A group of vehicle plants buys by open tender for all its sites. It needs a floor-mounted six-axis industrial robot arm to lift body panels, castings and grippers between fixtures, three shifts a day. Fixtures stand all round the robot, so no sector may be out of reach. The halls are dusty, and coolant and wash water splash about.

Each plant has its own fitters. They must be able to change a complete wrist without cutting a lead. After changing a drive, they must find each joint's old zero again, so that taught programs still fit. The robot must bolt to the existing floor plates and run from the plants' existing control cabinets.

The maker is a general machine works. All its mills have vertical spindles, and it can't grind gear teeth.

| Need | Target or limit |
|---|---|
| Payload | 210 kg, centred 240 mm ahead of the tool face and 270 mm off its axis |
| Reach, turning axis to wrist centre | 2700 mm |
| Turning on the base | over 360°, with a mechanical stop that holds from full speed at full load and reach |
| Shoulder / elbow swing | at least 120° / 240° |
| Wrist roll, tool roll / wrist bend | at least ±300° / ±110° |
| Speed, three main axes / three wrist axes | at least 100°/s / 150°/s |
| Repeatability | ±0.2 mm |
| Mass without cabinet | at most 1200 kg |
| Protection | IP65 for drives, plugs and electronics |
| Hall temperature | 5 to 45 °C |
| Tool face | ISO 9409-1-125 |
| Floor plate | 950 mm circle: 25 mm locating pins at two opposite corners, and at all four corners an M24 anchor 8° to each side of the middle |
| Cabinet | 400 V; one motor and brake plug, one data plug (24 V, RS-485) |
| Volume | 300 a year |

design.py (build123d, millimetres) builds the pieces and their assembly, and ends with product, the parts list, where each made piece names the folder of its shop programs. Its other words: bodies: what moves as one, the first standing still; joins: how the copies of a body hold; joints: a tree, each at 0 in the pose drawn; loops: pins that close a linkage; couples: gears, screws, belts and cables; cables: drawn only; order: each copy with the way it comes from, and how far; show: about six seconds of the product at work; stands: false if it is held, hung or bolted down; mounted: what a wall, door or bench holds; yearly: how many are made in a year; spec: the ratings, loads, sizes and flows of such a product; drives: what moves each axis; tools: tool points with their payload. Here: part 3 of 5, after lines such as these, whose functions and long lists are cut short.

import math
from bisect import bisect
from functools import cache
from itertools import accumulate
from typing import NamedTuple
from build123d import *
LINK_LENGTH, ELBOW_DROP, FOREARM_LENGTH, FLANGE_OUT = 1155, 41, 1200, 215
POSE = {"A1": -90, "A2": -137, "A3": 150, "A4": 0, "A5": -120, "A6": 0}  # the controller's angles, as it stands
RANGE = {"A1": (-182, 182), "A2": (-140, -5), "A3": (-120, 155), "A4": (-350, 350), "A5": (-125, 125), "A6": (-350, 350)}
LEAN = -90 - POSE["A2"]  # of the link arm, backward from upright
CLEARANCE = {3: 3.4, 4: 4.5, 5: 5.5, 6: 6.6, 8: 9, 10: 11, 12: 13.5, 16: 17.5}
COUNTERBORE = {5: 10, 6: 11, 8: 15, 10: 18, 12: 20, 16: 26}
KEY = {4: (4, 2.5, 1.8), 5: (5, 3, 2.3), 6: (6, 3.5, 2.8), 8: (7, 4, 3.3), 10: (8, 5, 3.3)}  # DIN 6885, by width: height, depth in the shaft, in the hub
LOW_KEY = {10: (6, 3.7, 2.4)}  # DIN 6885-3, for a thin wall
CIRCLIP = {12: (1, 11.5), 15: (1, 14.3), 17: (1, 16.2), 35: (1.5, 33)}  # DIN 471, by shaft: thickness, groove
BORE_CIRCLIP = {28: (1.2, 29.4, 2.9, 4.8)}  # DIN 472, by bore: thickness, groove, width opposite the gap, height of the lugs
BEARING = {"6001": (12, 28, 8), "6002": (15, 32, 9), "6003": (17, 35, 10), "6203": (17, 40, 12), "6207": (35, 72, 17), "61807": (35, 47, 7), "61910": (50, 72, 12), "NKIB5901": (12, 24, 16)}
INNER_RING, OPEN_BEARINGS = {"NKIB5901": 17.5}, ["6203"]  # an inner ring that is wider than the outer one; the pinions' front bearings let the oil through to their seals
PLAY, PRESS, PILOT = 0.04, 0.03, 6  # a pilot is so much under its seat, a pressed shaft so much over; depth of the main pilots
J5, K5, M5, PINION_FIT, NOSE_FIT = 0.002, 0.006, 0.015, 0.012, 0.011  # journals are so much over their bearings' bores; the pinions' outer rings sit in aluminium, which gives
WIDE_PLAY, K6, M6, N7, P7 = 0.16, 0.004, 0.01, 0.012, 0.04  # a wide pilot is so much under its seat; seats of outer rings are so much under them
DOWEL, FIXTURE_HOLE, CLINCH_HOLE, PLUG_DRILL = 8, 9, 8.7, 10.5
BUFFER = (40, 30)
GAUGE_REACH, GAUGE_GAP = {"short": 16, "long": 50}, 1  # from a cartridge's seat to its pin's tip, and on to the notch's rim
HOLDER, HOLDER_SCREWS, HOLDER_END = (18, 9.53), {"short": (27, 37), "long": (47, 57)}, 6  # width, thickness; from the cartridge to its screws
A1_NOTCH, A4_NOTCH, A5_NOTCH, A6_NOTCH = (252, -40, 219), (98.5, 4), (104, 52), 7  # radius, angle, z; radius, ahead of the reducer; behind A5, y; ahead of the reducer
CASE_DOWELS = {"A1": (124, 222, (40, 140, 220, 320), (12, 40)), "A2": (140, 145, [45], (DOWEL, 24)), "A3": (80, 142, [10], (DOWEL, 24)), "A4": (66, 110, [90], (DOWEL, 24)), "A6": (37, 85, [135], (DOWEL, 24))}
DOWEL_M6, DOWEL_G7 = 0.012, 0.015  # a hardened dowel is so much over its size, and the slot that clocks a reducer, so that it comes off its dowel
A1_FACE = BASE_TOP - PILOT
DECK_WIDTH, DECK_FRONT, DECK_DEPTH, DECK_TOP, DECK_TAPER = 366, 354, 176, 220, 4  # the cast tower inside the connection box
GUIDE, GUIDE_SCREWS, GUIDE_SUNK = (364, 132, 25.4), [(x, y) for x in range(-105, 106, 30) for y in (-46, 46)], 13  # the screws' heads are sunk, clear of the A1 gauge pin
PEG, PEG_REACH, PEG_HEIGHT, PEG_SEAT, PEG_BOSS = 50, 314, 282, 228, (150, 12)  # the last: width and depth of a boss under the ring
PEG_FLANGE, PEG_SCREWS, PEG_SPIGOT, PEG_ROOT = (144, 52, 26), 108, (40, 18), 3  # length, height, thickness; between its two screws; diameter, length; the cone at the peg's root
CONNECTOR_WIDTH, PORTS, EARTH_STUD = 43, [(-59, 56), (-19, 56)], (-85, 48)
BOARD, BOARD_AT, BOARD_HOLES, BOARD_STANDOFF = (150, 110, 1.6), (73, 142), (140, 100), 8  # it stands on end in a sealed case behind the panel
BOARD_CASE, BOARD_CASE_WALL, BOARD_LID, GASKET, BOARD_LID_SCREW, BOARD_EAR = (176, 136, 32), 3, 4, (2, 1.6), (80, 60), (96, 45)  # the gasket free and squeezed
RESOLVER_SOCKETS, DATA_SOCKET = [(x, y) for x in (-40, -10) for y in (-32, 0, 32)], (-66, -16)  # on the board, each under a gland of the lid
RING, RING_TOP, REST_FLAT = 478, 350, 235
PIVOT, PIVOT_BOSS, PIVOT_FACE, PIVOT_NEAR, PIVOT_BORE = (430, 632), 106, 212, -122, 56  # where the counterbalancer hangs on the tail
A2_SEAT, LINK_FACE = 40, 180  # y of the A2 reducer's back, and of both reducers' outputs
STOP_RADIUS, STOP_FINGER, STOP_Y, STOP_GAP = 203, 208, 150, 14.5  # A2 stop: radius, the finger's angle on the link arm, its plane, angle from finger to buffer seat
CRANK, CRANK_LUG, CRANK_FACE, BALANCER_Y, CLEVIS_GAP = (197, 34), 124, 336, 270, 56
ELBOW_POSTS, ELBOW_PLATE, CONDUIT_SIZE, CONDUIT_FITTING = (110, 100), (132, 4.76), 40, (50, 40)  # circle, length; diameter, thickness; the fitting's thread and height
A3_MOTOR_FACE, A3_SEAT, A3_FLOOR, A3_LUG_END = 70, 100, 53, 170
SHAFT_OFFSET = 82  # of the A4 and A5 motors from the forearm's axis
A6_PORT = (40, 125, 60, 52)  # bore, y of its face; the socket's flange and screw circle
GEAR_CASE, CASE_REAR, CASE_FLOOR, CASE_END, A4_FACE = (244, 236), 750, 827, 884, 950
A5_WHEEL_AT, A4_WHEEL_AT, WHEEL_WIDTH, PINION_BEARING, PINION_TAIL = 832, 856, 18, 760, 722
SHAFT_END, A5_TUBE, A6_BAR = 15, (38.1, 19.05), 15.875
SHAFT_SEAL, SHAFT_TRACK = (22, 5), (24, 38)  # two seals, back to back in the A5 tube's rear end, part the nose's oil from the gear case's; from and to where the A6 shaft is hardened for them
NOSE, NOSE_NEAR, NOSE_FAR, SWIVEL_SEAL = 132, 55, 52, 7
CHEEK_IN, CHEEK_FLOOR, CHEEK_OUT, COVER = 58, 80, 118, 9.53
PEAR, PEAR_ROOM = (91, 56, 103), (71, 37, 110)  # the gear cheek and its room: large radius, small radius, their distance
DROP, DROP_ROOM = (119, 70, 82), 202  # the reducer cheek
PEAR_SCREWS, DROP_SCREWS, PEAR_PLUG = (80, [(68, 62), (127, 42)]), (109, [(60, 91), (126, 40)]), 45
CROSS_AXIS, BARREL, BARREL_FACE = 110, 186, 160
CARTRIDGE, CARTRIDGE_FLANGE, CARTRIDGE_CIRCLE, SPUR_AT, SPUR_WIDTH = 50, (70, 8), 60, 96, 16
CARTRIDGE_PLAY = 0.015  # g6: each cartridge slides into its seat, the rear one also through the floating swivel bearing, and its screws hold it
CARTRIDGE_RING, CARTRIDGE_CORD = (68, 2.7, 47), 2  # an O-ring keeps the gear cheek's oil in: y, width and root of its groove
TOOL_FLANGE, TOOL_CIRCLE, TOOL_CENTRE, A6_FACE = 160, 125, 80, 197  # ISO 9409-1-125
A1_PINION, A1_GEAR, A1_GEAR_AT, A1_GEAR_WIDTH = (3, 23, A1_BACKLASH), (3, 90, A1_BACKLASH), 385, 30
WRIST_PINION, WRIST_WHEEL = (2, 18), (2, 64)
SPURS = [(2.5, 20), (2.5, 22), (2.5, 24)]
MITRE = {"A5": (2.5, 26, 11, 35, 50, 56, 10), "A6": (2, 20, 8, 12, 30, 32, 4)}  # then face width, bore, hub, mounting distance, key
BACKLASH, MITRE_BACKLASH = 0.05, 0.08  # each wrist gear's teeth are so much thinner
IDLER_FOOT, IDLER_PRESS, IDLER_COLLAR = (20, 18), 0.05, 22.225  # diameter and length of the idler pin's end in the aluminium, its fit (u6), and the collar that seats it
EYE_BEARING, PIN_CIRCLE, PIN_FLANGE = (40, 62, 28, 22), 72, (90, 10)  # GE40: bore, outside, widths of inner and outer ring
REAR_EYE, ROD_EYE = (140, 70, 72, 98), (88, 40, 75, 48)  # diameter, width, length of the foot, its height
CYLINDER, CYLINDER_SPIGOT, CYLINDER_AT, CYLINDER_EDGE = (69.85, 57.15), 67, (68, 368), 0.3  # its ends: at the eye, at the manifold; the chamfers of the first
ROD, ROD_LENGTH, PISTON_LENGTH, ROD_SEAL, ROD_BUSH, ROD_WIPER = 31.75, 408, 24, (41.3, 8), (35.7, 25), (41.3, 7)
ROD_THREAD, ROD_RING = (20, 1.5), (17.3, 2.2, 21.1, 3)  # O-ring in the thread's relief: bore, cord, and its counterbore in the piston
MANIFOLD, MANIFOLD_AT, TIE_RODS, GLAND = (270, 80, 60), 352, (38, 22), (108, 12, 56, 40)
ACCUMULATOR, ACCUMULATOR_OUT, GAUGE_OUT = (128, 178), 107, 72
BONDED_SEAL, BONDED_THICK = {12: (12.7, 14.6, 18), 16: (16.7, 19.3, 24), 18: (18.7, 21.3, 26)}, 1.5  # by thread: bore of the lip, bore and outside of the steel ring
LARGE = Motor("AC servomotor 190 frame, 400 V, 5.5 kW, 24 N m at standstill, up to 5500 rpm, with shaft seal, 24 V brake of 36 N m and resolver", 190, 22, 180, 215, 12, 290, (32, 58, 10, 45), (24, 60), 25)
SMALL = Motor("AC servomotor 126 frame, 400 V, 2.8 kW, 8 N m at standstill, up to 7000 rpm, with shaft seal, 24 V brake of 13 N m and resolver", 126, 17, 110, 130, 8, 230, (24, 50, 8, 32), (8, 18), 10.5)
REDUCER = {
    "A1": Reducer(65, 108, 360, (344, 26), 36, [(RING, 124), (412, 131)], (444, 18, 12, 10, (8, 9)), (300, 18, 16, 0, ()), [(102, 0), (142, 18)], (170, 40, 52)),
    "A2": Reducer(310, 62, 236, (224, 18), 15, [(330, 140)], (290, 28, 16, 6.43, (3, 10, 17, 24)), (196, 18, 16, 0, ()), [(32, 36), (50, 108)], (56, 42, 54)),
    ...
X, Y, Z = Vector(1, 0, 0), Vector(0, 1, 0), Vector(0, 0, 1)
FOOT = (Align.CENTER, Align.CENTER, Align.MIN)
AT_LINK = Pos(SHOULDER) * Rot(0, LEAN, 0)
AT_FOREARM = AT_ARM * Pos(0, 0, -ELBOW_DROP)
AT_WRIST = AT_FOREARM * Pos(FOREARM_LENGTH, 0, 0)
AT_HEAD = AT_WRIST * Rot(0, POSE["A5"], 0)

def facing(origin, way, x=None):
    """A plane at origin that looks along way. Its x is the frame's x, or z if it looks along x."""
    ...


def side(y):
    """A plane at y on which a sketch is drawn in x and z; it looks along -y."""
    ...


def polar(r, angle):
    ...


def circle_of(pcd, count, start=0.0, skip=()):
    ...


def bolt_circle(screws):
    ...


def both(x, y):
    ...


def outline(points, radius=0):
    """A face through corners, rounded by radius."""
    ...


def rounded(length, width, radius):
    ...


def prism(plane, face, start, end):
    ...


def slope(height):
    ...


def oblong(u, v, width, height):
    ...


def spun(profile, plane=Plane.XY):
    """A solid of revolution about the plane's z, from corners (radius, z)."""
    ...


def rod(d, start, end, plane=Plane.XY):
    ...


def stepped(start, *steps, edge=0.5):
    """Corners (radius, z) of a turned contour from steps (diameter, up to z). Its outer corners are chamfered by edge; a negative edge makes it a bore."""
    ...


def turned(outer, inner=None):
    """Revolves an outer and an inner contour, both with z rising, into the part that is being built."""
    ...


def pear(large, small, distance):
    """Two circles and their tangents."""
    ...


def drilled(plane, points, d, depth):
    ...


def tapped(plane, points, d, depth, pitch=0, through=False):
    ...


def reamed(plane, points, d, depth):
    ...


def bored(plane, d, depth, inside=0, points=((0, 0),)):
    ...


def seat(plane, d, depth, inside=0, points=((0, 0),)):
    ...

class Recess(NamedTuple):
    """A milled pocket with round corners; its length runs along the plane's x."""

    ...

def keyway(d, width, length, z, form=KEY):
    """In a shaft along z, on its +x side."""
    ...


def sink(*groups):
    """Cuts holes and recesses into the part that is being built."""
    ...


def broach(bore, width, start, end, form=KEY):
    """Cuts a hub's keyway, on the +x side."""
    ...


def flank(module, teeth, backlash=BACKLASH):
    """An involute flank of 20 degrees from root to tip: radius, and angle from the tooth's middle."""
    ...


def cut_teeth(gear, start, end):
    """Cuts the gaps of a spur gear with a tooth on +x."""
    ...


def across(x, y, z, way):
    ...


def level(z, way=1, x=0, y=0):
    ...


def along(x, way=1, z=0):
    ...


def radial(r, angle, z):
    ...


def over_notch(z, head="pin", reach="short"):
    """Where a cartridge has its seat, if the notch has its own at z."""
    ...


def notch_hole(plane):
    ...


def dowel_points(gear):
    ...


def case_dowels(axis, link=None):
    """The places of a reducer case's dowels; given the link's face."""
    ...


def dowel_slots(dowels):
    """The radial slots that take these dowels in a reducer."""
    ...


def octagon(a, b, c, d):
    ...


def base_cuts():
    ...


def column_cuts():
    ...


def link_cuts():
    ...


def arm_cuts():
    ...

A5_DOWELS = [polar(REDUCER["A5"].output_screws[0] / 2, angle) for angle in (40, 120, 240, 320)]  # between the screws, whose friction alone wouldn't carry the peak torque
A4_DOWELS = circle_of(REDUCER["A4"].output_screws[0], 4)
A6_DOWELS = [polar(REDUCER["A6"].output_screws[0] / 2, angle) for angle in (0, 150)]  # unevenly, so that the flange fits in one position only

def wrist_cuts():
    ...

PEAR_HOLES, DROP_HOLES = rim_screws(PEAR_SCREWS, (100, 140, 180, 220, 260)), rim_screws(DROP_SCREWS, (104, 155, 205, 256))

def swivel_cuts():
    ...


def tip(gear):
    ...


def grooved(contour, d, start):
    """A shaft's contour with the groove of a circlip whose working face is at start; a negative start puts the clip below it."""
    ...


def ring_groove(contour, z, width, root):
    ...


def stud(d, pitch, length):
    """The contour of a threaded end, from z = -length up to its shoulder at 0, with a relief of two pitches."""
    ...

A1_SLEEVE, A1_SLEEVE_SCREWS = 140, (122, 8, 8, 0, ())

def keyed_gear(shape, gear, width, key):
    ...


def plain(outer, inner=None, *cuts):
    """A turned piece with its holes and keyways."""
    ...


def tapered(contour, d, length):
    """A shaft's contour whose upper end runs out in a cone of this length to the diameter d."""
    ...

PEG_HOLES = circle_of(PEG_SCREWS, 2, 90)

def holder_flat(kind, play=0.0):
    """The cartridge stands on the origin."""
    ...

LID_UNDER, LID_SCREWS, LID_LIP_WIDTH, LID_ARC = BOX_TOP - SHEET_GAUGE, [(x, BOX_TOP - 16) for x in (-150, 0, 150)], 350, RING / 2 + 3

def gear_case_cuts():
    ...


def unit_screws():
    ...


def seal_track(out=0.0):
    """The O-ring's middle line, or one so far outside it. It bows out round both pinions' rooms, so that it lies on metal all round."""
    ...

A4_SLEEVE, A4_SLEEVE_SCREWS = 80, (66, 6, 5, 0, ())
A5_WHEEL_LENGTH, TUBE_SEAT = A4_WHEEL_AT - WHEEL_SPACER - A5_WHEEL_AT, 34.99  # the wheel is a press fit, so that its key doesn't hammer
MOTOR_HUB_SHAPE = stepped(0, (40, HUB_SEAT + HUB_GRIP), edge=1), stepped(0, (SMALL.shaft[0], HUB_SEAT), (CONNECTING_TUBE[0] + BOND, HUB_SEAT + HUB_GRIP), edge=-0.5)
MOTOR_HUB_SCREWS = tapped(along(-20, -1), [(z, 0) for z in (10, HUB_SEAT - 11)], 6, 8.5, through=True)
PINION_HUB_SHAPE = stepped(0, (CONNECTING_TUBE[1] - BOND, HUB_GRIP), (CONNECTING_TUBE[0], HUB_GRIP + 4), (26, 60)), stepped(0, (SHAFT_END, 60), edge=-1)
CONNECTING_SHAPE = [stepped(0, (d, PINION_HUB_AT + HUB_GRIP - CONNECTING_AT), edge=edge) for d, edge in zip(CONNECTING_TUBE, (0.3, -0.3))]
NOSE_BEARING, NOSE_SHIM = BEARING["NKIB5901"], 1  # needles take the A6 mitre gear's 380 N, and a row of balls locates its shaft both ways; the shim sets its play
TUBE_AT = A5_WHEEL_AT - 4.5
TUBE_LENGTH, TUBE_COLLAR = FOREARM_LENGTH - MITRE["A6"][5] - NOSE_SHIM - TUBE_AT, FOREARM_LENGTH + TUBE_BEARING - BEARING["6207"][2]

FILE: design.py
TUBE_SHAPE = (grooved(stepped(0, (TUBE_SEAT, A4_WHEEL_AT + BEARING["61807"][2] - TUBE_AT), (A5_TUBE[0], TUBE_COLLAR - TUBE_AT), (35 + M5, TUBE_LENGTH), edge=0.4), 35, TUBE_AT - A5_WHEEL_AT),
              stepped(0, (SHAFT_SEAL[0], 2 * SHAFT_SEAL[1]), (A5_TUBE[1], TUBE_LENGTH - NOSE_BEARING[2]), (NOSE_BEARING[1] - M6, TUBE_LENGTH), edge=-0.3))

# A hollow mandrel, slipped over the A6 shaft and screwed in here, draws the A5 wheel on with a sleeve and a nut, so that no bearing feels the 18 kN; the seals go in after
TUBE_THREAD = tapped(level(2 * SHAFT_SEAL[1], -1), [(0, 0)], 20, 12, 1)
TUBE_KEYS = [keyway(35, 10, 22, A5_WHEEL_AT + A5_WHEEL_LENGTH / 2 - TUBE_AT), keyway(35, 10, 20, TUBE_LENGTH - 11.5, LOW_KEY)]
A6_SHAFT_AT, MITRE_SEAT = CASE_REAR + SMALL.shaft[1] + 2, 16.5
A6_SHAFT_LENGTH = FOREARM_LENGTH - MITRE["A6"][5] + MITRE_SEAT - A6_SHAFT_AT
A6_SHAFT_SHAPE = stepped(0, (SHAFT_END - 0.02, SHAFT_TRACK[1]), (A6_BAR, A6_SHAFT_LENGTH - MITRE_SEAT - NOSE_SHIM - INNER_RING["NKIB5901"]), (MITRE["A6"][3] + NOSE_FIT, A6_SHAFT_LENGTH), edge=0.4)
A6_SHAFT_KEYS = [keyway(SHAFT_END, 5, 20, 13), keyway(MITRE["A6"][3], 4, 12, A6_SHAFT_LENGTH - 8.5)]
SLEEVE_SHAPE = stepped(0, (BEARING["6207"][1] - 0.2, TUBE_COLLAR - A4_FACE)), stepped(0, (63.5, TUBE_COLLAR - A4_FACE), edge=-0.5)


def make_connecting_shaft():
    return plain(*CONNECTING_SHAPE)


def keyed_hub(shape, key, *cuts):
    with BuildPart() as hub:
        add(plain(*shape, *cuts))
        broach(2 * min(r for r, _ in shape[1]), key, 0, shape[0][-1][1])
    return hub.part


def make_motor_hub():
    return keyed_hub(MOTOR_HUB_SHAPE, SMALL.shaft[2], MOTOR_HUB_SCREWS)


def make_pinion_hub():
    return keyed_hub(PINION_HUB_SHAPE, 5)


def make_a5_tube():
    return plain(*TUBE_SHAPE, TUBE_THREAD, *TUBE_KEYS)


def make_a6_shaft():
    return plain(A6_SHAFT_SHAPE, None, *A6_SHAFT_KEYS)


def make_spacer_sleeve():
    return plain(*SLEEVE_SHAPE)


# The pieces across the swivel housing: z is the distance from its middle plane.
CROSS_IN, CROSS_OUT, SPUR_END = MITRE["A6"][5], CHEEK_FLOOR + CARTRIDGE_FLANGE[1], SPUR_AT + SPUR_WIDTH
SPUR_BORE = SHAFT_END - PRESS  # the spur gears are press fits, so that their keys don't hammer
CARTRIDGE_SHAPE = (ring_groove(stepped(CROSS_IN, (CARTRIDGE - CARTRIDGE_PLAY, CHEEK_FLOOR), (CARTRIDGE_FLANGE[0], CROSS_OUT), edge=0.8), *CARTRIDGE_RING),
                   stepped(CROSS_IN, (BEARING["6002"][1] - K6, CROSS_IN + BEARING["6002"][2]), (28, CROSS_OUT - BEARING["6002"][2]), (BEARING["6002"][1] - K6, CROSS_OUT), edge=-0.5))
CARTRIDGE_HOLES = drilled(level(CROSS_OUT), circle_of(CARTRIDGE_CIRCLE, 4, 45), CLEARANCE[5], CARTRIDGE_FLANGE[1] + 1)
CROSS_SHAFT_SHAPE = grooved(stepped(CROSS_IN - MITRE_SEAT, (MITRE["A6"][3] + M5, CROSS_IN), (SHAFT_END + K5, CROSS_OUT), (19.05, SPUR_AT), (SPUR_BORE + 0.02, SPUR_END + 3.5), edge=0.4), SHAFT_END, SPUR_END)
CROSS_SHAFT_KEYS = [keyway(MITRE["A6"][3], 4, 12, CROSS_IN - 8), keyway(SHAFT_END, 5, 14, SPUR_AT + SPUR_WIDTH / 2)]
# A stud of grade 12.9, screwed in here, draws the spur gear on with a sleeve and a nut, so that no bearing feels the 12 kN
CROSS_SHAFT_THREAD = tapped(level(CROSS_SHAFT_SHAPE[-1][1]), [(0, 0)], 6, 12)
IDLER_SHOULDER, IDLER_SEAT = 4, BEARING["6001"][1]  # the idler's bearing turns with its outer ring, which sits tight between this shoulder and a circlip
IDLER_BEARING = SPUR_AT + IDLER_SHOULDER
IDLER_PIN_SHAPE = grooved(stepped(CHEEK_FLOOR - IDLER_FOOT[1], (IDLER_FOOT[0] + IDLER_PRESS, CHEEK_FLOOR), (IDLER_COLLAR, SPUR_AT - 2), (16, IDLER_BEARING), (12 + J5, IDLER_BEARING + 11.5), edge=0.4),
                          12, IDLER_BEARING + BEARING["6001"][2])


def spur_shape(gear):
    rim, (thick, root, *_) = stepped(0, (tip(gear), SPUR_WIDTH)), BORE_CIRCLIP[IDLER_SEAT]
    if gear == SPURS[1]:
        return rim, ring_groove(stepped(0, (24, IDLER_SHOULDER), (IDLER_SEAT - N7, SPUR_WIDTH), edge=-0.4), IDLER_SHOULDER + BEARING["6001"][2], thick + 0.1, root)
    return rim, stepped(0, (SPUR_BORE, SPUR_WIDTH), edge=-0.4)


def make_bearing_cartridge():
    return plain(*CARTRIDGE_SHAPE, CARTRIDGE_HOLES)


def make_cross_shaft():
    return plain(CROSS_SHAFT_SHAPE, None, CROSS_SHAFT_THREAD, *CROSS_SHAFT_KEYS)


def make_idler_pin():
    return plain(IDLER_PIN_SHAPE)


def make_a6_driving_gear():
    return keyed_gear(spur_shape(SPURS[0]), SPURS[0], SPUR_WIDTH, 5)


def make_a6_idler():
    with BuildPart() as gear:
        turned(*spur_shape(SPURS[1]))
        cut_teeth(SPURS[1], 0, SPUR_WIDTH)
    return gear.part


def make_a6_driven_gear():
    return keyed_gear(spur_shape(SPURS[2]), SPURS[2], SPUR_WIDTH, 5)


FLANGE_THICK = FLANGE_OUT - A6_FACE
FLANGE_SHAPE = [(0, 4.5), (REDUCER["A6"].pilot / 2, 4.5), (REDUCER["A6"].pilot / 2, 0.5), (REDUCER["A6"].pilot / 2 + 0.5, 0)], [(0, FLANGE_THICK - 6), (TOOL_CENTRE / 2, FLANGE_THICK - 6), (TOOL_CENTRE / 2, FLANGE_THICK - 0.5), (TOOL_CENTRE / 2 + 0.5, FLANGE_THICK)]
FLANGE_RIM = stepped(0, (TOOL_FLANGE - 0.02, FLANGE_THICK), edge=1)


def flange_cuts():
    """The tool's face is that of ISO 9409-1-125, with eleven M10 and a locating hole of 10 H7."""
    face, screws = level(FLANGE_THICK), bolt_circle(REDUCER["A6"].output_screws)
    return {"counterbores": bored(face, 14, 9, points=screws), "screws": drilled(face, screws, CLEARANCE[8], FLANGE_THICK + 1),
            "tool screws": tapped(face, circle_of(TOOL_CIRCLE, 12, skip=(0,)), 10, FLANGE_THICK, through=True), "locating hole": reamed(face, [(TOOL_CIRCLE / 2, 0)], 10, 12),
            "dowels": reamed(face, A6_DOWELS, DOWEL, FLANGE_THICK + 1), "notch": notch_hole(radial(TOOL_FLANGE / 2, 90, A6_NOTCH))}


def make_tool_flange():
    with BuildPart() as flange:
        revolve(Plane.XZ * outline([*FLANGE_SHAPE[0], *FLANGE_RIM, *FLANGE_SHAPE[1][::-1]]), Axis.Z)
        sink(*flange_cuts().values())
    return flange.part


COVER_EDGE, COVER_SEAT = 2.5, COVER - 4


def cover_outline(shape):
    less = round(slope(CHEEK_OUT - CHEEK_IN))
    return shape[0] - less, shape[1] - less, shape[2]


def cover_cuts(holes, plug):
    top = level(COVER)
    return {"screw seats": bored(top, 21, COVER - COVER_SEAT, points=holes), "plug seat": bored(top, 32, 1.5, points=[(plug, 0)]), "plug": tapped(top.offset(-1.5), [(plug, 0)], 18, COVER - 1.5, 1.5, True),
            "screws": drilled(top, holes, CLEARANCE[6], COVER + 1)}


def cover(shape, holes, plug):
    """Sealed to its cheek with liquid gasket, which is not drawn"""
    with BuildPart() as plate:
        extrude(pear(*cover_outline(shape)), COVER, dir=Z)
        chamfer(plate.edges().group_by(Axis.Z)[-1], COVER_EDGE)
        sink(*cover_cuts(holes, plug).values())
    return plate.part


def make_gear_cover():
    return cover(PEAR, PEAR_HOLES, PEAR_PLUG)


def make_reducer_cover():
    return cover(DROP, DROP_HOLES, 0)


# ---------------------------------------------------------------- counterbalancer: z along the cylinder, y across the robot
ROD_STUD = PISTON_LENGTH


def eye_blank(eye, way):
    d, width, length, height = eye
    with BuildPart() as blank:
        with BuildSketch(side(0)) as profile:
            Circle(d / 2)
            with Locations((0, way * length / 2)):
                Rectangle(height, length)
            fillet([v for v in profile.vertices() if abs(v.Y) < length - 1 and abs(abs(v.X) - height / 2) < 0.1], 12)
        extrude(amount=width / 2, both=True)
    return blank.part


def eye_bore(eye):
    face, (_, outer, _, width) = across(0, eye[1] / 2, 0, 1), EYE_BEARING
    return {"way": bored(face, 54, eye[1] + 0.5), "bearing seat": seat(face, outer - P7, (eye[1] + width) / 2, 54)}


def rear_eye_cuts():
    foot = level(REAR_EYE[2])
    return eye_bore(REAR_EYE) | {"barrel seat": seat(foot, CYLINDER_SPIGOT, REAR_EYE[2] - CYLINDER_AT[0]), "tie rods": tapped(foot, both(*TIE_RODS), 10, 20),
                                 "vent": drilled(level(CYLINDER_AT[0]), [(0, 20)], 5, 16), "breather": tapped(across(0, REAR_EYE[1] / 2, CYLINDER_AT[0] - 13, 1), [(0, 0)], 8, 11, 1)}


def rod_eye_cuts():
    return eye_bore(ROD_EYE) | {"rod": tapped(level(-ROD_EYE[2], -1), [(0, 0)], ROD_THREAD[0], ROD_STUD + 3, ROD_THREAD[1])}


def make_rear_eye():
    with BuildPart() as eye:
        add(eye_blank(REAR_EYE, 1))
        sink(*rear_eye_cuts().values())
    return eye.part


def make_rod_eye():
    with BuildPart() as eye:
        add(eye_blank(ROD_EYE, -1))
        sink(*rod_eye_cuts().values())
    return eye.part


CYLINDER_LENGTH = CYLINDER_AT[1] - CYLINDER_AT[0]
BARREL_RING = (CYLINDER_LENGTH - 9, 3, 63.6)  # groove of the O-ring: z, width, root
BARREL_STEPS = (CYLINDER_SPIGOT - PLAY, 6), (CYLINDER[0], CYLINDER_LENGTH - 18), (CYLINDER_SPIGOT - PLAY, CYLINDER_LENGTH)
BARREL_OUTSIDE = stepped(0, *BARREL_STEPS, edge=CYLINDER_EDGE)[:2] + stepped(0, *BARREL_STEPS, edge=0.8)[2:]
BARREL_INSIDE = stepped(0, (CYLINDER[1], CYLINDER_LENGTH), edge=-CYLINDER_EDGE)[:2] + stepped(0, (CYLINDER[1], CYLINDER_LENGTH), edge=-1)[2:]
PISTON_RING = (9, 6, 48.35)  # groove of the piston seal


def piston_bore(d):
    """The thread, at the diameter d, between its countersink and the O-ring's seat."""
    mouth, seat_radius, floor = ROD_THREAD[0] / 2 + 0.3, ROD_RING[2] / 2, PISTON_LENGTH - ROD_RING[3]
    return [(mouth, 0), (d / 2, mouth - d / 2), (d / 2, floor - seat_radius + d / 2), (seat_radius, floor), (seat_radius, PISTON_LENGTH - 0.5), (seat_radius + 0.5, PISTON_LENGTH)]


BARREL_SHAPE = ring_groove(BARREL_OUTSIDE, *BARREL_RING), BARREL_INSIDE
PISTON_SHAPE = ring_groove(stepped(0, (CYLINDER[1] - 0.1, PISTON_LENGTH)), *PISTON_RING), piston_bore(ROD_THREAD[0])
PISTON_HOLES = drilled(level(0, -1), circle_of(35, 2), 6, 6)  # for a pin spanner
ROD_END = [*stud(*ROD_THREAD, ROD_STUD), (ROD / 2 - 1, 0), (ROD / 2, 3)]
ROD_SHAPE = ROD_END + [(r, ROD_LENGTH - z) for r, z in ROD_END[::-1]]
ROD_HOLE = drilled(along(ROD / 2, 1, ROD_LENGTH - 14), [(0, 0)], 8, ROD + 1)  # for a tommy bar
WIPER_AT = GLAND[3] - ROD_WIPER[1]
GLAND_SHAPE = stepped(-0.9, (ROD_SEAL[0] - PLAY, 0), (GLAND[0], GLAND[1]), (GLAND[2], GLAND[3]), edge=0.4), stepped(-0.9, (ROD + 0.5, WIPER_AT - ROD_BUSH[1]), (ROD_BUSH[0], WIPER_AT), (ROD_WIPER[0], GLAND[3]), edge=-0.4)
GLAND_HOLES = drilled(level(GLAND[1]), both(*TIE_RODS), CLEARANCE[10], GLAND[1] + 1)


def make_balancer_barrel():
    return plain(*BARREL_SHAPE)


def make_piston():
    return plain(*PISTON_SHAPE, PISTON_HOLES)


def make_piston_rod():
    return plain(ROD_SHAPE, None, ROD_HOLE)


def make_rod_gland():
    return plain(*GLAND_SHAPE, GLAND_HOLES)


def manifold_cuts():
    (length, width, thick), rear, oil = MANIFOLD, level(0, -1), 28
    ends, depth = [along(way * length / 2, way, oil) for way in (1, -1)], CYLINDER_AT[1] - MANIFOLD_AT
    return {"oil room": bored(rear, 46, 42), "barrel seat": seat(rear, CYLINDER_SPIGOT, depth, 46), "ports": tapped(rear, circle_of(2 * ACCUMULATOR_OUT, 2), 18, 22, 1.5),
            "seal seat": seat(level(thick), ROD_SEAL[0], ROD_SEAL[1] + 1), "rod way": bored(level(thick - ROD_SEAL[1] - 1), ROD + 0.5, 10), "tie rods": drilled(level(thick), both(*TIE_RODS), CLEARANCE[10], thick + 1),
            **{f"{name} passage": drilled(end, [(0, 0)], 14.5, length / 2 - 21) for name, end in zip(("upper", "lower"), ends)},
            **{f"{name} port": tapped(end, [(0, 0)], 16, 15, 1.5) for name, end in zip(("upper", "lower"), ends)},
            "gauge": tapped(across(GAUGE_OUT, -width / 2, oil, -1), [(0, 0)], 12, width / 2 - 7, 1.5)}


def make_manifold():
    with BuildPart() as block:
        extrude(rounded(*MANIFOLD[:2], 10), MANIFOLD[2], dir=Z)
        sink(*manifold_cuts().values())
    return block.part


PIVOT_COLLAR = BALANCER_Y - EYE_BEARING[2] / 2 - PIVOT_FACE
PIVOT_PIN_SHAPE = stepped(-60, (PIVOT_BORE - 0.02, 0), PIN_FLANGE, (48, PIVOT_COLLAR), (EYE_BEARING[0] - 0.01, PIVOT_COLLAR + EYE_BEARING[2] - 0.5), edge=0.8)
CRANK_PIN_SHAPE = stepped(212 - CRANK_FACE, (EYE_BEARING[0] - 0.02, BALANCER_Y + EYE_BEARING[2] / 2 + 0.5 - CRANK_FACE), (EYE_BEARING[0] + 5.98, 0), PIN_FLANGE, edge=0.8)
PIN_HOLES = drilled(level(PIN_FLANGE[1]), circle_of(PIN_CIRCLE, 4, 45), CLEARANCE[8], PIN_FLANGE[1] + 1)
PIVOT_PIN_THREAD = tapped(level(PIVOT_PIN_SHAPE[-1][1]), [(0, 0)], 16, 26)


def make_pivot_pin():
    return plain(PIVOT_PIN_SHAPE, None, PIN_HOLES, PIVOT_PIN_THREAD)


def make_crank_pin():
    return plain(CRANK_PIN_SHAPE, None, PIN_HOLES)


# ---------------------------------------------------------------- bought: standard parts
def hexagon(across_flats, start, end):
    return prism(Plane.XY, outline(circle_of(across_flats / math.cos(math.pi / 6), 6)), start, end)


def ring(bore, outside, start, end, edge=0.0):
    if edge:
        return plain(stepped(start, (outside, end), edge=edge), stepped(start, (bore, end), edge=-edge))
    return plain([(outside / 2, start), (outside / 2, end)], [(bore / 2, start), (bore / 2, end)])


def socketed(contour, key, deep):
    with BuildPart() as piece:
        turned(contour)
        add(hexagon(key, contour[-1][1] - deep, contour[-1][1] + 1), mode=Mode.SUBTRACT)
    return piece.part


@cache
def fastener(standard, d, length):
    shank = [(d / 2 - 0.6, -length), (d / 2, 0.6 - length), (d / 2, 0)]
    if standard == "ISO4762":
        head, key = {3: (5.5, 2.5), 4: (7, 3), 5: (8.5, 4), 6: (10, 5), 8: (13, 6), 10: (16, 8), 12: (18, 10), 16: (24, 14)}[d]
        return socketed([*shank, (head / 2, 0), (head / 2, 0.9 * d), (0.44 * head, d)], key, 0.55 * d)
    if standard == "ISO7380":
        return socketed([*shank, (0.875 * d, 0), (0.875 * d, 0.08 * d), (0.7 * d, 0.32 * d), (0.4 * d, 0.55 * d)], 0.66 * d, 0.35 * d)
    if standard == "ISO4026":
        return socketed(shank, d / 2, 0.4 * d)
    return plain([*shank[:2], (d / 2, -0.6), (d / 2 - 0.6, 0)])  # threaded rod


@cache
def nut(d):
    flats, height = {4: (7, 3.2), 8: (13, 6.8), 10: (16, 8.4), 50: (60, 7)}[d]
    with BuildPart() as piece:
        add(hexagon(flats, 0, height))
        add(rod(d, -1, height + 1), mode=Mode.SUBTRACT)
    return piece.part


@cache
def bearing(name, which):
    bore, outside, width = BEARING[name]
    split, low, high = bore + 0.32 * (outside - bore), 0.35 * width, 0.65 * width
    if which == "inner":
        start = width - INNER_RING.get(name, width)
        return plain(ring_groove(stepped(start, (split, width), edge=0.3), low, high - low, split + 2.2), stepped(start, (bore, width), edge=-0.3))
    return plain(stepped(0, (outside, width), edge=0.3), ring_groove(stepped(0, (split + 0.6, width), edge=-0.3), low - 0.05, high - low + 0.1, split + 2.5))


@cache
def eye_bearing(which):
    bore, outside, inner, outer = EYE_BEARING
    with BuildPart() as piece:
        add(ring(bore, outside, -inner / 2, inner / 2) if which == "inner" else ring(bore, outside, -outer / 2, outer / 2, 0.6))
        Sphere(26.5 + 0.04 * (which == "outer"), rotation=(0, 0, 0), mode=Mode.INTERSECT if which == "inner" else Mode.SUBTRACT)
    return piece.part


@cache
def key(width, length, low=False):
    with BuildPart() as piece:
        extrude(rounded(length, width, width / 2), (LOW_KEY if low else KEY)[width][0], dir=Z)
        chamfer(piece.edges().filter_by(Plane.XY), 0.3)
    return piece.part


@cache
def circlip(d):
    (thick, groove), wide = CIRCLIP[d], 1.2 + d / 13
    with BuildPart() as clip:
        with BuildSketch():
            with Locations((0, 0.2 * wide)):
                Circle(groove / 2 + 0.8 * wide)
            with Locations(*[(x, -groove / 2 - 0.45 * wide) for x in (-3, 3)]):
                Circle(0.75 * wide)
            Circle(groove / 2, mode=Mode.SUBTRACT)
            Rectangle(3, d, align=(Align.CENTER, Align.MAX), mode=Mode.SUBTRACT)
        extrude(amount=thick)
    return clip.part


def bore_circlip(d):
    thick, groove, wide, lug = BORE_CIRCLIP[d]
    with BuildPart() as clip:
        with BuildSketch():
            Circle(groove / 2)
            with Locations((0, -0.2 * wide)):
                Circle(groove / 2 - 0.8 * wide, mode=Mode.SUBTRACT)
            with Locations(*[polar(groove / 2 - 0.55 * lug, angle) for angle in (248, 292)]):
                Circle(0.45 * lug)
            Rectangle(0.2 * d, d, align=(Align.CENTER, Align.MAX), mode=Mode.SUBTRACT)
        extrude(amount=thick)
    return clip.part


def lip_seal(shaft, outside, width, dust_lip=False):
    """Its closed side lies on z = 0; its lip stands as it is when free, inside the shaft."""
    r, h = shaft / 2, (outside - shaft) / 2
    with BuildPart() as seal:
        revolve(Plane.XZ * outline([(r + a * h, b * width) for a, b in ((0.93, 0), (1, 0.1), (1, 1), (0.76, 1), (0.72, 0.28), (0.34, 0.28), (0.34, 0.95), (0.23, 0.95), (-0.11, 0.76), (-0.11, 0.66), (0.2, 0.28), *[(0.2, 0.2), (-0.02, 0.05), (-0.02, 0)] * dust_lip, (0.22, 0))]), Axis.Z)
    return seal.part


def make_track_ring():
    """A plain O-ring, as it lies in the gear case's groove."""
    track = seal_track().outer_wire()
    with BuildPart() as seal:
        with BuildSketch(Plane(track @ 0, z_dir=track % 0)):
            Circle(1)
        sweep(path=track)
    return seal.part


def make_piston_seal():
    """As it is when free, wider than the barrel."""
    return ring(PISTON_RING[2], CYLINDER[1] + 1, 0.5, PISTON_RING[1] - 0.5, 1.2)


def o_ring(bore, cord):
    with BuildPart() as seal:
        Torus((bore + cord) / 2, cord / 2)
    return seal.part


@cache
def taper_plug(d, length):
    return socketed(stepped(-length, (d, 0), edge=0.6), d / 2, length / 2)


@cache
def collar_plug(d):
    return socketed(stepped(-12, (d, 0), (d + 5, 4), edge=0.6), 8, 7.5)


def make_dowel():
    return plain(stepped(0, (DOWEL, 24), edge=0.5))


def make_hardened_dowel():
    d, length = CASE_DOWELS["A1"][3]
    return plain(stepped(0, (d + DOWEL_M6, length), edge=1))


def make_buffer():
    return plain(stepped(-14, (8, 0), (BUFFER[0], BUFFER[1] - 8), edge=0.6)[:-1] + [(BUFFER[0] / 2 - 4, BUFFER[1])])


def zeroing_cartridge(kind):
    """A sprung pin in a threaded sleeve, under a cap that comes off for the probe."""
    reach, thread = GAUGE_REACH[kind], GAUGE_THREAD[kind]
    with BuildPart() as cartridge:
        turned([(0.2, -reach), (2, 1.8 - reach), (2, 6 - reach), *stepped(6 - reach, (6.5, -thread), (8, 0), (11, 7), (14, 15), edge=0.6)])
        add(hexagon(12, 0, 5))
    return cartridge.part


GAUGE_THREAD, POST_THREAD = {"short": 9, "long": 11}, 11
LID_POST_LENGTH = LID_UNDER - DECK_TOP - GUIDE[2]


def hexagon_post(d, length):
    with BuildPart() as post:
        add([hexagon({6: 10, 8: 13}[d], 0, length), rod(d, -POST_THREAD, 0)])
        sink(tapped(level(length), [(0, 0)], d, 14))
    return post.part


BOARD_CASE_CUTS = {"board screws": tapped(level(BOARD_STANDOFF), both(BOARD_HOLES[0] / 2, BOARD_HOLES[1] / 2), 3, 5), "lid screws": tapped(level(BOARD_CASE[2]), both(*BOARD_LID_SCREW), 4, 10),
                   "ears": drilled(level(BOARD_CASE_WALL), both(*BOARD_EAR), CLEARANCE[4], BOARD_CASE_WALL + 1)}
BOARD_LID_CUTS = {"screws": drilled(level(BOARD_LID), both(*BOARD_LID_SCREW), CLEARANCE[4], BOARD_LID + 1), "glands": tapped(level(BOARD_LID), [*RESOLVER_SOCKETS, DATA_SOCKET], 16, BOARD_LID, 1.5, True)}


def board_case_rim():
    length, width, _ = BOARD_CASE
    with BuildSketch(mode=Mode.PRIVATE) as rim:
        RectangleRounded(length, width, 8)
        RectangleRounded(length - 2 * BOARD_CASE_WALL, width - 2 * BOARD_CASE_WALL, 4, mode=Mode.SUBTRACT)
        with Locations(both(*BOARD_LID_SCREW)):
            Circle(6)
    return rim.face()


def make_board_case():
    with BuildPart() as case:
        extrude(board_case_rim(), BOARD_CASE[2], dir=Z)
        with BuildSketch():
            RectangleRounded(*BOARD_CASE[:2], 8)
            with Locations((0, BOARD_EAR[1]), (0, -BOARD_EAR[1])):
                RectangleRounded(2 * BOARD_EAR[0] + 14, 16, 5)
        extrude(amount=BOARD_CASE_WALL)
        with Locations(BOARD_CASE_CUTS["board screws"].points):
            Cylinder(3.5, BOARD_STANDOFF, align=FOOT)
        sink(*BOARD_CASE_CUTS.values())
    return case.part


def make_board_gasket():
    with BuildPart() as gasket:
        extrude(board_case_rim(), GASKET[0] / 2, both=True)
        sink(drilled(level(GASKET[0] / 2), both(*BOARD_LID_SCREW), CLEARANCE[4], GASKET[0] + 1))
    return gasket.part


def make_board_lid():
    with BuildPart() as lid:
        extrude(rounded(*BOARD_CASE[:2], 8), BOARD_LID, dir=Z)
        sink(*BOARD_LID_CUTS.values())
    return lid.part


BOARD_GLAND = 15


def make_board_gland():
    with BuildPart() as gland:
        turned(stepped(-6, (16, 0), (15, 7), (18, BOARD_GLAND), edge=1))
        add(hexagon(18, 0, 5))
        add(rod(7, -7, BOARD_GLAND + 1), mode=Mode.SUBTRACT)
    return gland.part


def make_clinch_nut():
    return plain(stepped(-0.9, (CLINCH_HOLE, 0), (11, 4), edge=0.01), [(3, -0.9), (3, 4)])


def hole_plug(d, head, deep):
    return plain([(d / 2 - 0.8, -deep), (d / 2 + PLAY, 1 - deep), (d / 2 + PLAY, 0), (head / 2, 0), (head / 2, 1.5), (head / 2 - 2, 3)])


def lead_clip(bore, reach):
    """The screw stands on the origin; the leads run along x."""
    with BuildPart() as clip:
        with BuildSketch(Plane.YZ):
            with Locations((reach, bore / 2 + 2)):
                Circle(bore / 2 + 2)
                Circle(bore / 2, mode=Mode.SUBTRACT)
            with Locations((-8, 0)):
                Rectangle(reach + 8, 2, align=(Align.MIN, Align.MIN))
        extrude(amount=9, both=True)
        sink(drilled(level(2), [(0, 0)], CLEARANCE[6], 3))
    return clip.part


CLIP_BORE, CLIP_REACH = 28, 28


# The A6 motor's two short leads end in a socket. They are plugged to it on the bench, and a cord draws the socket out of the port as the wrist goes in; its split flange is closed round it there.
SOCKET_DEPTH, PLUG_HEIGHT, SOCKET_HOLES = 24, 42, drilled(level(4), circle_of(A6_PORT[3], 3, 90), CLEARANCE[4], 5)


def make_a6_socket():
    return plain(stepped(-SOCKET_DEPTH, (A6_PORT[0] - 4, 0), (A6_PORT[2], 4), (32, 17), edge=0.8), None, SOCKET_HOLES)


def make_a6_plug():
    return plain(stepped(6, (39, 21), (34, 32), (28, PLUG_HEIGHT), edge=1), None, bored(level(6, -1), 32, 11))


def make_conduit_bush():
    thread, height = CONDUIT_FITTING
    with BuildPart() as fitting:
        turned(stepped(-13, (thread, 0), (54, 16), (58, height), edge=1))
        add(hexagon(60, 0, 9))
        add(rod(CONDUIT_SIZE + 0.5, -14, height + 1), mode=Mode.SUBTRACT)
    return fitting.part


def connector(length):
    """A bulkhead housing with its insert, hinged lid and locking lever; y is its length, z points out of the panel."""
    body = length - 34
    with BuildPart() as housing:
        add([prism(Plane.XY, rounded(CONNECTOR_WIDTH, length, 4), 0, 4), prism(Plane.XY, rounded(36, body, 4), 4, 26), prism(Plane.XY, rounded(41, body + 4, 5), 26, 34), prism(Plane.XY, rounded(31, length - 49, 3), -28, 0),
             rod(9, -11, 11, Plane((0, body / 2 + 3, 24), Y, X)), rod(14, -28, 28, Plane((0, -8, 15), Y, X))])
        add([prism(Plane((x, -18, 0), Y, X), Pos(0, 17) * rounded(40, 12, 5), -1.5, 1.5) for x in (-25, 25)])
        sink(drilled(level(4), both(16, length / 2 - 7), CLEARANCE[4], 5))
    return housing.part


def make_accumulator():
    d, length = ACCUMULATOR
    with BuildPart() as shell:
        with BuildSketch(Plane.XZ):
            with BuildLine():
                Polyline((16, 22), (16, 0), (9, 0), (9, -14), (3, -14), (3, 30), (0, 30), (0, length), (14, length), (14, length - 10))
                Spline((14, length - 10), (0.36 * d, length - 30), (d / 2, length / 2 + 6), (0.36 * d, 42), (16, 22))
            make_face()
        revolve(axis=Axis.Z)
    return shell.part


def make_gauge():
    with BuildPart() as gauge:
        turned(stepped(-12, (12, 0), (16, 14), (63, 42), edge=1))
        add(hexagon(19, 0, 9))
        sink(bored(level(42), 56, 2))
    return gauge.part


def make_fill_valve():
    with BuildPart() as valve:
        turned(stepped(-12, (16, 0), (14, 12), (18, 26), edge=1))
        add(hexagon(24, 0, 8))
    return valve.part


def bonded_seal(d, which):
    """Its lip stands as it is when free, proud of the steel ring on both sides."""
    (bore, web, outside), proud = BONDED_SEAL[d], 0.22
    if which == "ring":
        return ring(web, outside, 0, BONDED_THICK)
    half = [(bore / 2 + share * (web - bore) / 2, z) for share, z in ((0, 0.3 * BONDED_THICK), (0.25, -proud), (0.5, -proud), (1, 0))]
    with BuildPart() as lip:
        revolve(Plane.XZ * outline(half + [(r, BONDED_THICK - z) for r, z in half[::-1]]), Axis.Z)
    return lip.part


def make_breather():
    with BuildPart() as breather:
        turned(tapered(stepped(-7, (8, 0), (11, 12)), 8, 7))
        add(hexagon(12, 0, 4))
        sink(drilled(level(-7, -1), [(0, 0)], 4, 14))
    return breather.part


# Two set screws fix the coupling to the A6 motor; the A6 shaft slides in it on its key as the wrist warms.
MOTOR_COUPLING = 40, 66, SMALL.shaft[0], SMALL.shaft[2], 41  # outside, length; first bore, its key and depth
COUPLING_SCREWS = tapped(along(-MOTOR_COUPLING[0] / 2, -1), [(z, 0) for z in (12, 30)], 6, 8.5, through=True)

def coupling(outside, length, bore, key_width, depth):
    with BuildPart() as sleeve:
        turned(stepped(0, (outside, length), edge=1), stepped(0, (bore, depth), (SHAFT_END, length), edge=-0.5))
        broach(bore, key_width, 0, depth - 1)
        broach(SHAFT_END, 5, 0, length)
        sink(COUPLING_SCREWS)
    return sleeve.part


def mitre_screw(axis):
    """The hub's set screw, across from its key."""
    (bore, hub), (d, z) = MITRE[axis][3:5], {"A5": (5, 43), "A6": (4, 26.5)}[axis]
    return tapped(along(-hub / 2, -1, z), [(0, 0)], d, (hub - bore) / 2 + 0.5, through=True)


@cache
def mitre_gear(axis):
    """Straight teeth; the apex is the origin, the hub lies toward +z and a tooth on +x."""
    module, teeth, face, bore, hub, back, key_width = MITRE[axis]
    cone, root = module * teeth / math.sqrt(2), math.sqrt(0.5)
    corner = lambda height, k=1.0: (k * (cone + height) * root, k * (cone - height) * root)
    small, virtual, collar = 1 - face / cone, teeth * math.sqrt(2), bore / 2 + {"A5": 5.7, "A6": 4.5}[axis]
    with BuildPart() as gear:
        turned([corner(-1.6 * module, small)[:1] + corner(module, small)[1:], corner(module, small), corner(module), corner(-1.8 * module), (hub / 2, corner(-1.8 * module)[1]), (hub / 2, back - 2), (collar, back - 2), (collar, back)],
               [(bore / 2, corner(module, small)[1]), (bore / 2, back - 0.5), (bore / 2 + 0.5, back)])
        broach(bore, key_width, 0, back, KEY | LOW_KEY)
        sink(mitre_screw(axis))
        curve = [polar(r, 180 / virtual - a) for r, a in flank(module, virtual, MITRE_BACKLASH)]
        half = [(u - cone, v) for u, v in curve] + [(1.5 * module, curve[-1][1])]
        rim = [Vector((cone + h) * root, v * way, (cone - h) * root) for way in (1, -1) for h, v in half[::way]]
        gap = Solid.make_loft([Wire.make_polygon([p * k for p in rim]) for k in (small - 0.2, 1.04)], ruled=True)
        add([Rot(0, 0, 360 * (k + 0.5) / teeth) * gap for k in range(teeth)], mode=Mode.SUBTRACT)
    return gear.part


# ---------------------------------------------------------------- bought: servomotors; the flange lies on z = 0, the shaft points to -z, the plugs sit on +x
def motor_rooms(m):
    """Diameter, from z, to z: front bearing, rotor, brake, rear bearing, resolver.."""
    f, length = m.flange, m.length
    return {name: (round(a * f), round(b * length), round(c * length)) for name, (a, b, c) in
            {"front": (0.44, 0.02, 0.08), "rotor": (0.54, 0.1, 0.56), "brake": (0.66, 0.6, 0.76), "rear": (0.28, 0.79, 0.85), "resolver": (0.3, 0.89, 0.97)}.items()}


def motor_lid(m):
    return m.length - 28


def plug_seat(m):
    return facing((m.flange / 2 - 3 * (m == LARGE), 0, motor_lid(m) - (45 if m == LARGE else 20)), X)


def signal_seat(m):
    """How far out the plug sits on the resolver's cap."""
    return 60 if m == LARGE else 36


def lid_screws(m):
    return tapped(level(motor_lid(m)), circle_of(m.flange - 34, 6, 30) if m == LARGE else circle_of(104, 4, 28), 5, 12)


CAP_SCREWS = tapped(level(motor_lid(LARGE) + 9), circle_of(94, 4, 45), 4, 10)  # round the large motor's resolver cap


@cache
def motor_stator(m):
    half, lid = m.flange / 2, motor_lid(m)
    with BuildPart() as stator:
        add([prism(Plane.XY, rounded(m.flange, m.flange, 0.11 * m.flange), 0, m.thick), rod(m.pilot - WIDE_PLAY, -3.5, 0)])
        if m == LARGE:
            add(prism(Plane.XY, outline(octagon(half - 5, 45, 45, half - 5)), m.thick, 150))
            add(prism(Plane.XY, outline([polar(r, 9 * k + a) for k in range(40) for r, a in ((half - 12, -3), (half - 6, -2), (half - 6, 2), (half - 12, 3))]), 150, lid - 12))  # cooling ribs
            add([rod(m.flange - 10, lid - 12, lid), rod(112, lid, lid + 9), rod(78, lid, m.length), prism(level(lid), Pos(signal_seat(m) / 2, 0) * rounded(signal_seat(m), 34, 3), 0, m.length - lid), prism(plug_seat(m), rounded(44, 44, 4), -14, 0)])
        else:
            with BuildSketch(level(m.thick)):
                Rectangle(m.flange, m.flange)
                with GridLocations(m.flange, m.flange, 2, 2):
                    RectangleRounded(50, 50, 8, mode=Mode.SUBTRACT)  # room for the screws
            extrude(amount=lid - m.thick)
            add(rod(78, lid, m.length) & prism(level(lid), rounded(2 * signal_seat(m), 90, 1), 0, m.length))
            add([prism(level(z), rounded(200, 200, 5), 0, 2) - prism(level(z), rounded(m.flange - 3, m.flange - 3, 1), -1, 3) for z in (104, 156)], mode=Mode.SUBTRACT)  # seams of the brake housing
        add([rod(*room) for room in motor_rooms(m).values()] + [rod(m.shaft[0] + 9, -5, 0.78 * m.length), rod(21, 0, 0.9 * m.length)], mode=Mode.SUBTRACT)
        sink(drilled(level(m.thick), circle_of(m.circle, 4, 45), CLEARANCE[m.screw], m.thick + 1), lid_screws(m), *[CAP_SCREWS] * (m == LARGE))
    return stator.part


def motor_keyway(m):
    d, length, width, long = m.shaft
    return keyway(d, width, long, long / 2 + 2 - length)


def shaft_thread(m):
    return tapped(level(-m.shaft[1], -1), [(0, 0)], m.screw, 2.4 * m.screw)


@cache
def motor_rotor(m):
    (d, length, *_), (stack_d, start, end) = m.shaft, motor_rooms(m)["rotor"]
    return plain(stepped(-length, (d - 0.01, -4), (d + 8, start + 3), (stack_d - 2, end - 3), (d + 8, 0.77 * m.length), (20, 0.96 * m.length)), None, motor_keyway(m), shaft_thread(m))


@cache
def motor_inside(m, name):
    outside, start, end = motor_rooms(m)[name]
    return ring({"front": m.shaft[0] + 8.06, "brake": m.shaft[0] + 9, "rear": 20.06, "resolver": 21}[name], outside, start, end, 0.5)


def plug_size(m):
    """Diameter, reach of the cable's mouth along x, its height."""
    return (28, 100, 17) if m == LARGE else (23, 96, 14)


@cache
def power_plug(m):
    d, reach, height = plug_size(m)
    with BuildPart() as plug:
        add([prism(Plane.XY, rounded(d + 4, d + 4, 4), 0, 2 * height), spun([(0, 0), *stepped(0, (d - 4, 24), (d, 50), (d - 3, 74), (d - 1, 86), (d - 8, reach), edge=0.8), (0, reach)], facing((0, 0, height), X))])
    return plug.part


SIGNAL_PLUG = 52


def make_signal_plug():
    return plain(stepped(0, (9, 4), (15, 22), (17, 36), (11, SIGNAL_PLUG), edge=0.8))


# ---------------------------------------------------------------- bought: cycloidal reducers
def reducer_rooms(g):
    """The bearings' bore in the case, and the z at which each of the two begins."""
    return g.bearing[0] + 2 * g.bearing[1], g.front + 11, g.case[-1][1] - 6 - g.bearing[1]


# O-rings of 3 mm, between each oil room and the screws: bore, z of the face, and the way it looks. The A2, A3 and A6 carriers are closed; the A4 case's ring lies in the gear case.
CASE_RINGS = {"A1": (417, 124, 1), "A2": (261, 140, 1), "A3": (260, 80, 1), "A5": (165, 43, -1), "A6": (149, 37, 1)}
CARRIER_RINGS = {"A1": (120, 0, -1), "A4": (100, 0, -1), "A5": (118, 0, -1)}
GROOVE = 2.3


def groove(bore, z, way):
    return level(z, way) * ring(bore - 1, bore + 7, -GROOVE, 0)


def case_plugs(axis):
    """Fill and drain holes between the main bearings. A1 is filled through the column, A4 through the gear case, A5 through the wrist's nose and cover, and A6 through the swivel housing's barrel."""
    angles, z = {"A1": ([120], 81), "A2": ([90, 240], 60), "A3": ([90, 270], 49)}.get(axis, ([], 0))
    return [tapped(radial(REDUCER[axis].case[0][0] / 2, angle, z), [(0, 0)], 12, 14, 1.5) for angle in angles]


AT_PEG_SEAT = radial(PEG_SEAT, 180, PEG_HEIGHT - A1_FACE)
# The holders lie in slots of three cases: which holder, and the slot's floor. The A2 and A3 cases carry notches.
HOLDER_SEATS = {"A1": ("short", facing((*polar(*A1_NOTCH[:2]), over_notch(A1_NOTCH[2], "post") - A1_FACE), -Z, (*polar(-1, A1_NOTCH[1]), 0))),
                "A4": ("long", radial(over_notch(A4_NOTCH[0]) - HOLDER[1], 270, -A4_NOTCH[1])), "A6": ("short", radial(over_notch(TOOL_FLANGE / 2) - HOLDER[1], 270, -A6_NOTCH))}
CASE_NOTCHES = {axis: notch_hole(radial(REDUCER[axis].case[0][0] / 2, angle, LINK_FACE - STOP_Y)) for axis, angle in (("A2", STOP_FINGER - LEAN), ("A3", 180 - POSE["A3"]))}


def case_mastering(axis):
    if axis in HOLDER_SEATS:
        kind, floor = HOLDER_SEATS[axis]
        return [tapped(floor, [(x, 0) for x in HOLDER_SCREWS[kind]], 5, 9)]
    return [CASE_NOTCHES[axis]] if axis in CASE_NOTCHES else []


def case_holes(axis):
    g = REDUCER[axis]
    points, size = bolt_circle(g.case_screws), g.case_screws[2]
    if axis == "A2":
        return [tapped(level(g.case[-1][1]), points, size, 28)]
    head, way, end = {"A1": (65, -1, 124), "A3": (56, -1, 80), "A4": (36, -1, 66), "A5": (56, 1, 43), "A6": (25, -1, 37)}[axis]
    holes = [drilled(level(head, way), points, CLEARANCE[size], abs(end - head) + 1)]
    if axis == "A1":
        holes += [Recess(facing((x, y, g.front), -Z, (x, y, 0)), 54, 26, 13, head - g.front) for x, y in bolt_circle((g.case_screws[0] + 28, *g.case_screws[1:]))]
        holes += [Recess(radial(RING / 2, 180, PEG_HEIGHT - A1_FACE - 6), PEG_FLANGE[1] + 14, PEG_BOSS[0] + 10, 4, RING / 2 - PEG_SEAT),
                  seat(AT_PEG_SEAT, PEG_SPIGOT[0], PEG_SPIGOT[1] + 1), tapped(AT_PEG_SEAT, PEG_HOLES, 16, 23)]
    if axis == "A4":
        holes.append(drilled(level(head, way), unit_screws(), CLEARANCE[6], end - head + 1))
    return holes + ([bored(level(head + way * 10, way), 14, 10, points=points)] if axis in ("A5", "A6") else [])


@cache
def reducer_case(axis):
    g = REDUCER[axis]
    (room, first, second), back = reducer_rooms(g), g.case[-1][1]
    pilot = {"A1": 1, "A2": 0, "A3": 2, "A4": 2, "A5": 0, "A6": 2}[axis]
    with BuildPart() as case:
        turned(stepped(g.front, *((d - WIDE_PLAY * (k == pilot), z) for k, (d, z) in enumerate(g.case)), edge=0.8), stepped(g.front, (room, first + g.bearing[1]), (g.bearing[0] + 2, second), (room, back), edge=-0.3))
        if axis == "A1":
            add(ring(room + 4, RING, g.front - PEG_BOSS[1], g.front + 1) & prism(Plane.XY, outline(oblong(-RING / 2, 0, RING / 2, PEG_BOSS[0])), 0, back))
        if axis in HOLDER_SEATS:
            add(prism(HOLDER_SEATS[axis][1], holder_flat(HOLDER_SEATS[axis][0], 0.2), 0, HOLDER[1]), mode=Mode.SUBTRACT)
        sink(*case_holes(axis), *case_plugs(axis), *case_mastering(axis), *(drilled(h.plane, h.points, 8, (g.case[0][0] - g.bearing[0]) / 2) for h in case_plugs(axis)))
        if axis in CASE_DOWELS:
            sink(*dowel_slots(case_dowels(axis)))
        if axis in CASE_RINGS:
            add(groove(*CASE_RINGS[axis]), mode=Mode.SUBTRACT)
    return case.part


# Through this hole in the A6 carrier a punch backs the input while its mitre gear is pressed on; a taper plug then shuts it, under the tool flange
ANVIL_WAY = {"A6": [tapped(level(-4, -1), [(0, 0)], 12, REDUCER["A6"].bore[0][1] + 4, 1.5, True)]}


def carrier_holes(axis):
    g = REDUCER[axis]
    points, size = bolt_circle(g.output_screws), g.output_screws[2]
    if axis == "A5":
        return [drilled(level(50), points, CLEARANCE[size], 51), bored(level(62), COUNTERBORE[size], 12, points=points), reamed(level(0, -1), A5_DOWELS, DOWEL, 12)]
    return [tapped(level(0, -1), points, size, 21 if axis == "A4" else 1.75 * size), reamed(level(0, -1), {"A4": A4_DOWELS, "A6": A6_DOWELS}.get(axis, dowel_points(g)[:1]), DOWEL, 12)]


@cache
def reducer_carrier(axis):
    """With the cranks and the two cycloidal discs between the bearings."""
    g = REDUCER[axis]
    (_, first, second), back, (bore, section) = reducer_rooms(g), g.case[-1][1] - 2, g.bearing
    steps = [(g.output - WIDE_PLAY, first - 0.05), (bore - 0.06, second + section + 0.05), (bore + section, back)]
    with BuildPart() as carrier:
        turned(stepped(-4, (g.pilot - PLAY, 0), *steps) if g.pilot else stepped(0, *steps, edge=0.8))
        add([rod(d, z, end) for (d, z), end in zip(g.bore, [*(z for _, z in g.bore[1:]), back])] + [rod(g.gear[0] + 0.6, g.gear[1] - 0.1, g.gear[2] + 0.1)], mode=Mode.SUBTRACT)
        *screws, dowels = carrier_holes(axis)
        sink(*screws, *dowel_slots(dowels), *ANVIL_WAY.get(axis, []))
        if axis in CARRIER_RINGS:
            add(groove(*CARRIER_RINGS[axis]), mode=Mode.SUBTRACT)
    return carrier.part


def reducer_bearing(axis):
    bore, section = REDUCER[axis].bearing
    return ring(bore, bore + 2 * section, 0, section, 0.8)


def reducer_seal(axis):
    return lip_seal(REDUCER[axis].output - WIDE_PLAY, reducer_rooms(REDUCER[axis])[0], 9)


A5_MITRE_BACK, A6_MITRE_BACK = MITRE["A5"][5] - NOSE_FAR, A6_FACE - CROSS_AXIS - MITRE["A6"][5]
INPUT_KEYS = {"A5": keyway(35, 10, 20, A5_MITRE_BACK - 11.5, LOW_KEY), "A6": keyway(12, 4, 12, A6_MITRE_BACK + 8)}


def input_holes(axis):
    return tapped(level(A1_GEAR_AT + 4 - A1_FACE), bolt_circle(A1_SLEEVE_SCREWS), 8, 16) if axis == "A1" else tapped(level(A4_FACE - A4_WHEEL_AT - WHEEL_WIDTH), bolt_circle(A4_SLEEVE_SCREWS), 5, 14)


@cache
def reducer_input(axis):
    (d, low, high), hollow = REDUCER[axis].gear, {"A1": (102, 19), "A4": (46, 15)}.get(axis)
    end = {"A1": A1_GEAR_AT + 4 - A1_FACE, "A2": LINK_FACE - 4, "A3": LINK_FACE + A3_MOTOR_FACE - 4, "A4": A4_FACE - A4_WHEEL_AT - WHEEL_WIDTH}.get(axis)
    if hollow:
        sleeve = {"A1": A1_SLEEVE, "A4": A4_SLEEVE}[axis] - PLAY
        return plain(stepped(hollow[1], (sleeve, low), (d, high), (sleeve, end)), stepped(hollow[1], (hollow[0], end), edge=-0.5), input_holes(axis))
    if axis == "A5":
        return plain(stepped(A5_MITRE_BACK - 23, (35 + M5, A5_MITRE_BACK), (44, 9), (31.8, low), (d, high), (31.8, 58)), None, INPUT_KEYS[axis])
    if axis == "A6":
        return plain(stepped(13, (21.8, low), (d, high), (21, A6_MITRE_BACK), (12 + M5, A6_MITRE_BACK + MITRE_SEAT)), None, INPUT_KEYS[axis])
    with BuildPart() as shaft:
        neck = [(48, LINK_FACE - 36), (40, LINK_FACE + 6)] * (axis == "A3")  # clear of the A4 connecting shaft
        turned(stepped(37, (31, low), (d, high), (31, 109), *neck, (48, end), edge=1))
        sink(bored(level(end), LARGE.shaft[0], LARGE.shaft[1] - 2))  # its hub takes the motor's shaft
        broach(LARGE.shaft[0], LARGE.shaft[2], end - LARGE.shaft[1] + 3, end)
    return shaft.part


# ---------------------------------------------------------------- where everything stands
def mate(angle, teeth, other):
    """The angle of a tooth of the next spur gear, which lies toward +x."""
    return 180 + (180 - angle % (360 / teeth) * teeth) / other


def at_z(frame, z, way=1):
    """A frame moved along its axis; way -1 turns it end for end."""
    return frame * Pos(0, 0, z) * Rot(90 - 90 * way, 0, 0)


AXES = list(RANGE)
BASE_CUTS, COLUMN_CUTS, LINK_CUTS, ARM_CUTS, CASE_CUTS, WRIST_CUTS, SWIVEL_CUTS, MANIFOLD_CUTS = base_cuts(), column_cuts(), link_cuts(), arm_cuts(), gear_case_cuts(), wrist_cuts(), swivel_cuts(), manifold_cuts()
FOREARM, A4_SHAFT, A5_SHAFT = (AT_FOREARM * along(0, 1, z).location * Rot(0, 0, 180 / WRIST_PINION[1] * bool(z)) for z in (0, SHAFT_OFFSET, -SHAFT_OFFSET))
PINIONS, A6_SHAFT = [A4_SHAFT, A5_SHAFT], FOREARM * Rot(0, 0, -90)
AT_GEAR_CASE, AT_TUBE, AT_A6_SHAFT = at_z(FOREARM, CASE_REAR), at_z(FOREARM, TUBE_AT), at_z(A6_SHAFT, A6_SHAFT_AT)
CARRIER = {"A1": Pos(0, 0, A1_FACE), "A2": AT_LINK * across(0, LINK_FACE, 0, -1).location, "A3": AT_LINK * across(0, LINK_FACE, LINK_LENGTH, -1).location,
           "A4": at_z(FOREARM, A4_FACE, -1), "A5": AT_WRIST * side(-NOSE_FAR).location, "A6": AT_HEAD * along(A6_FACE, -1).location}
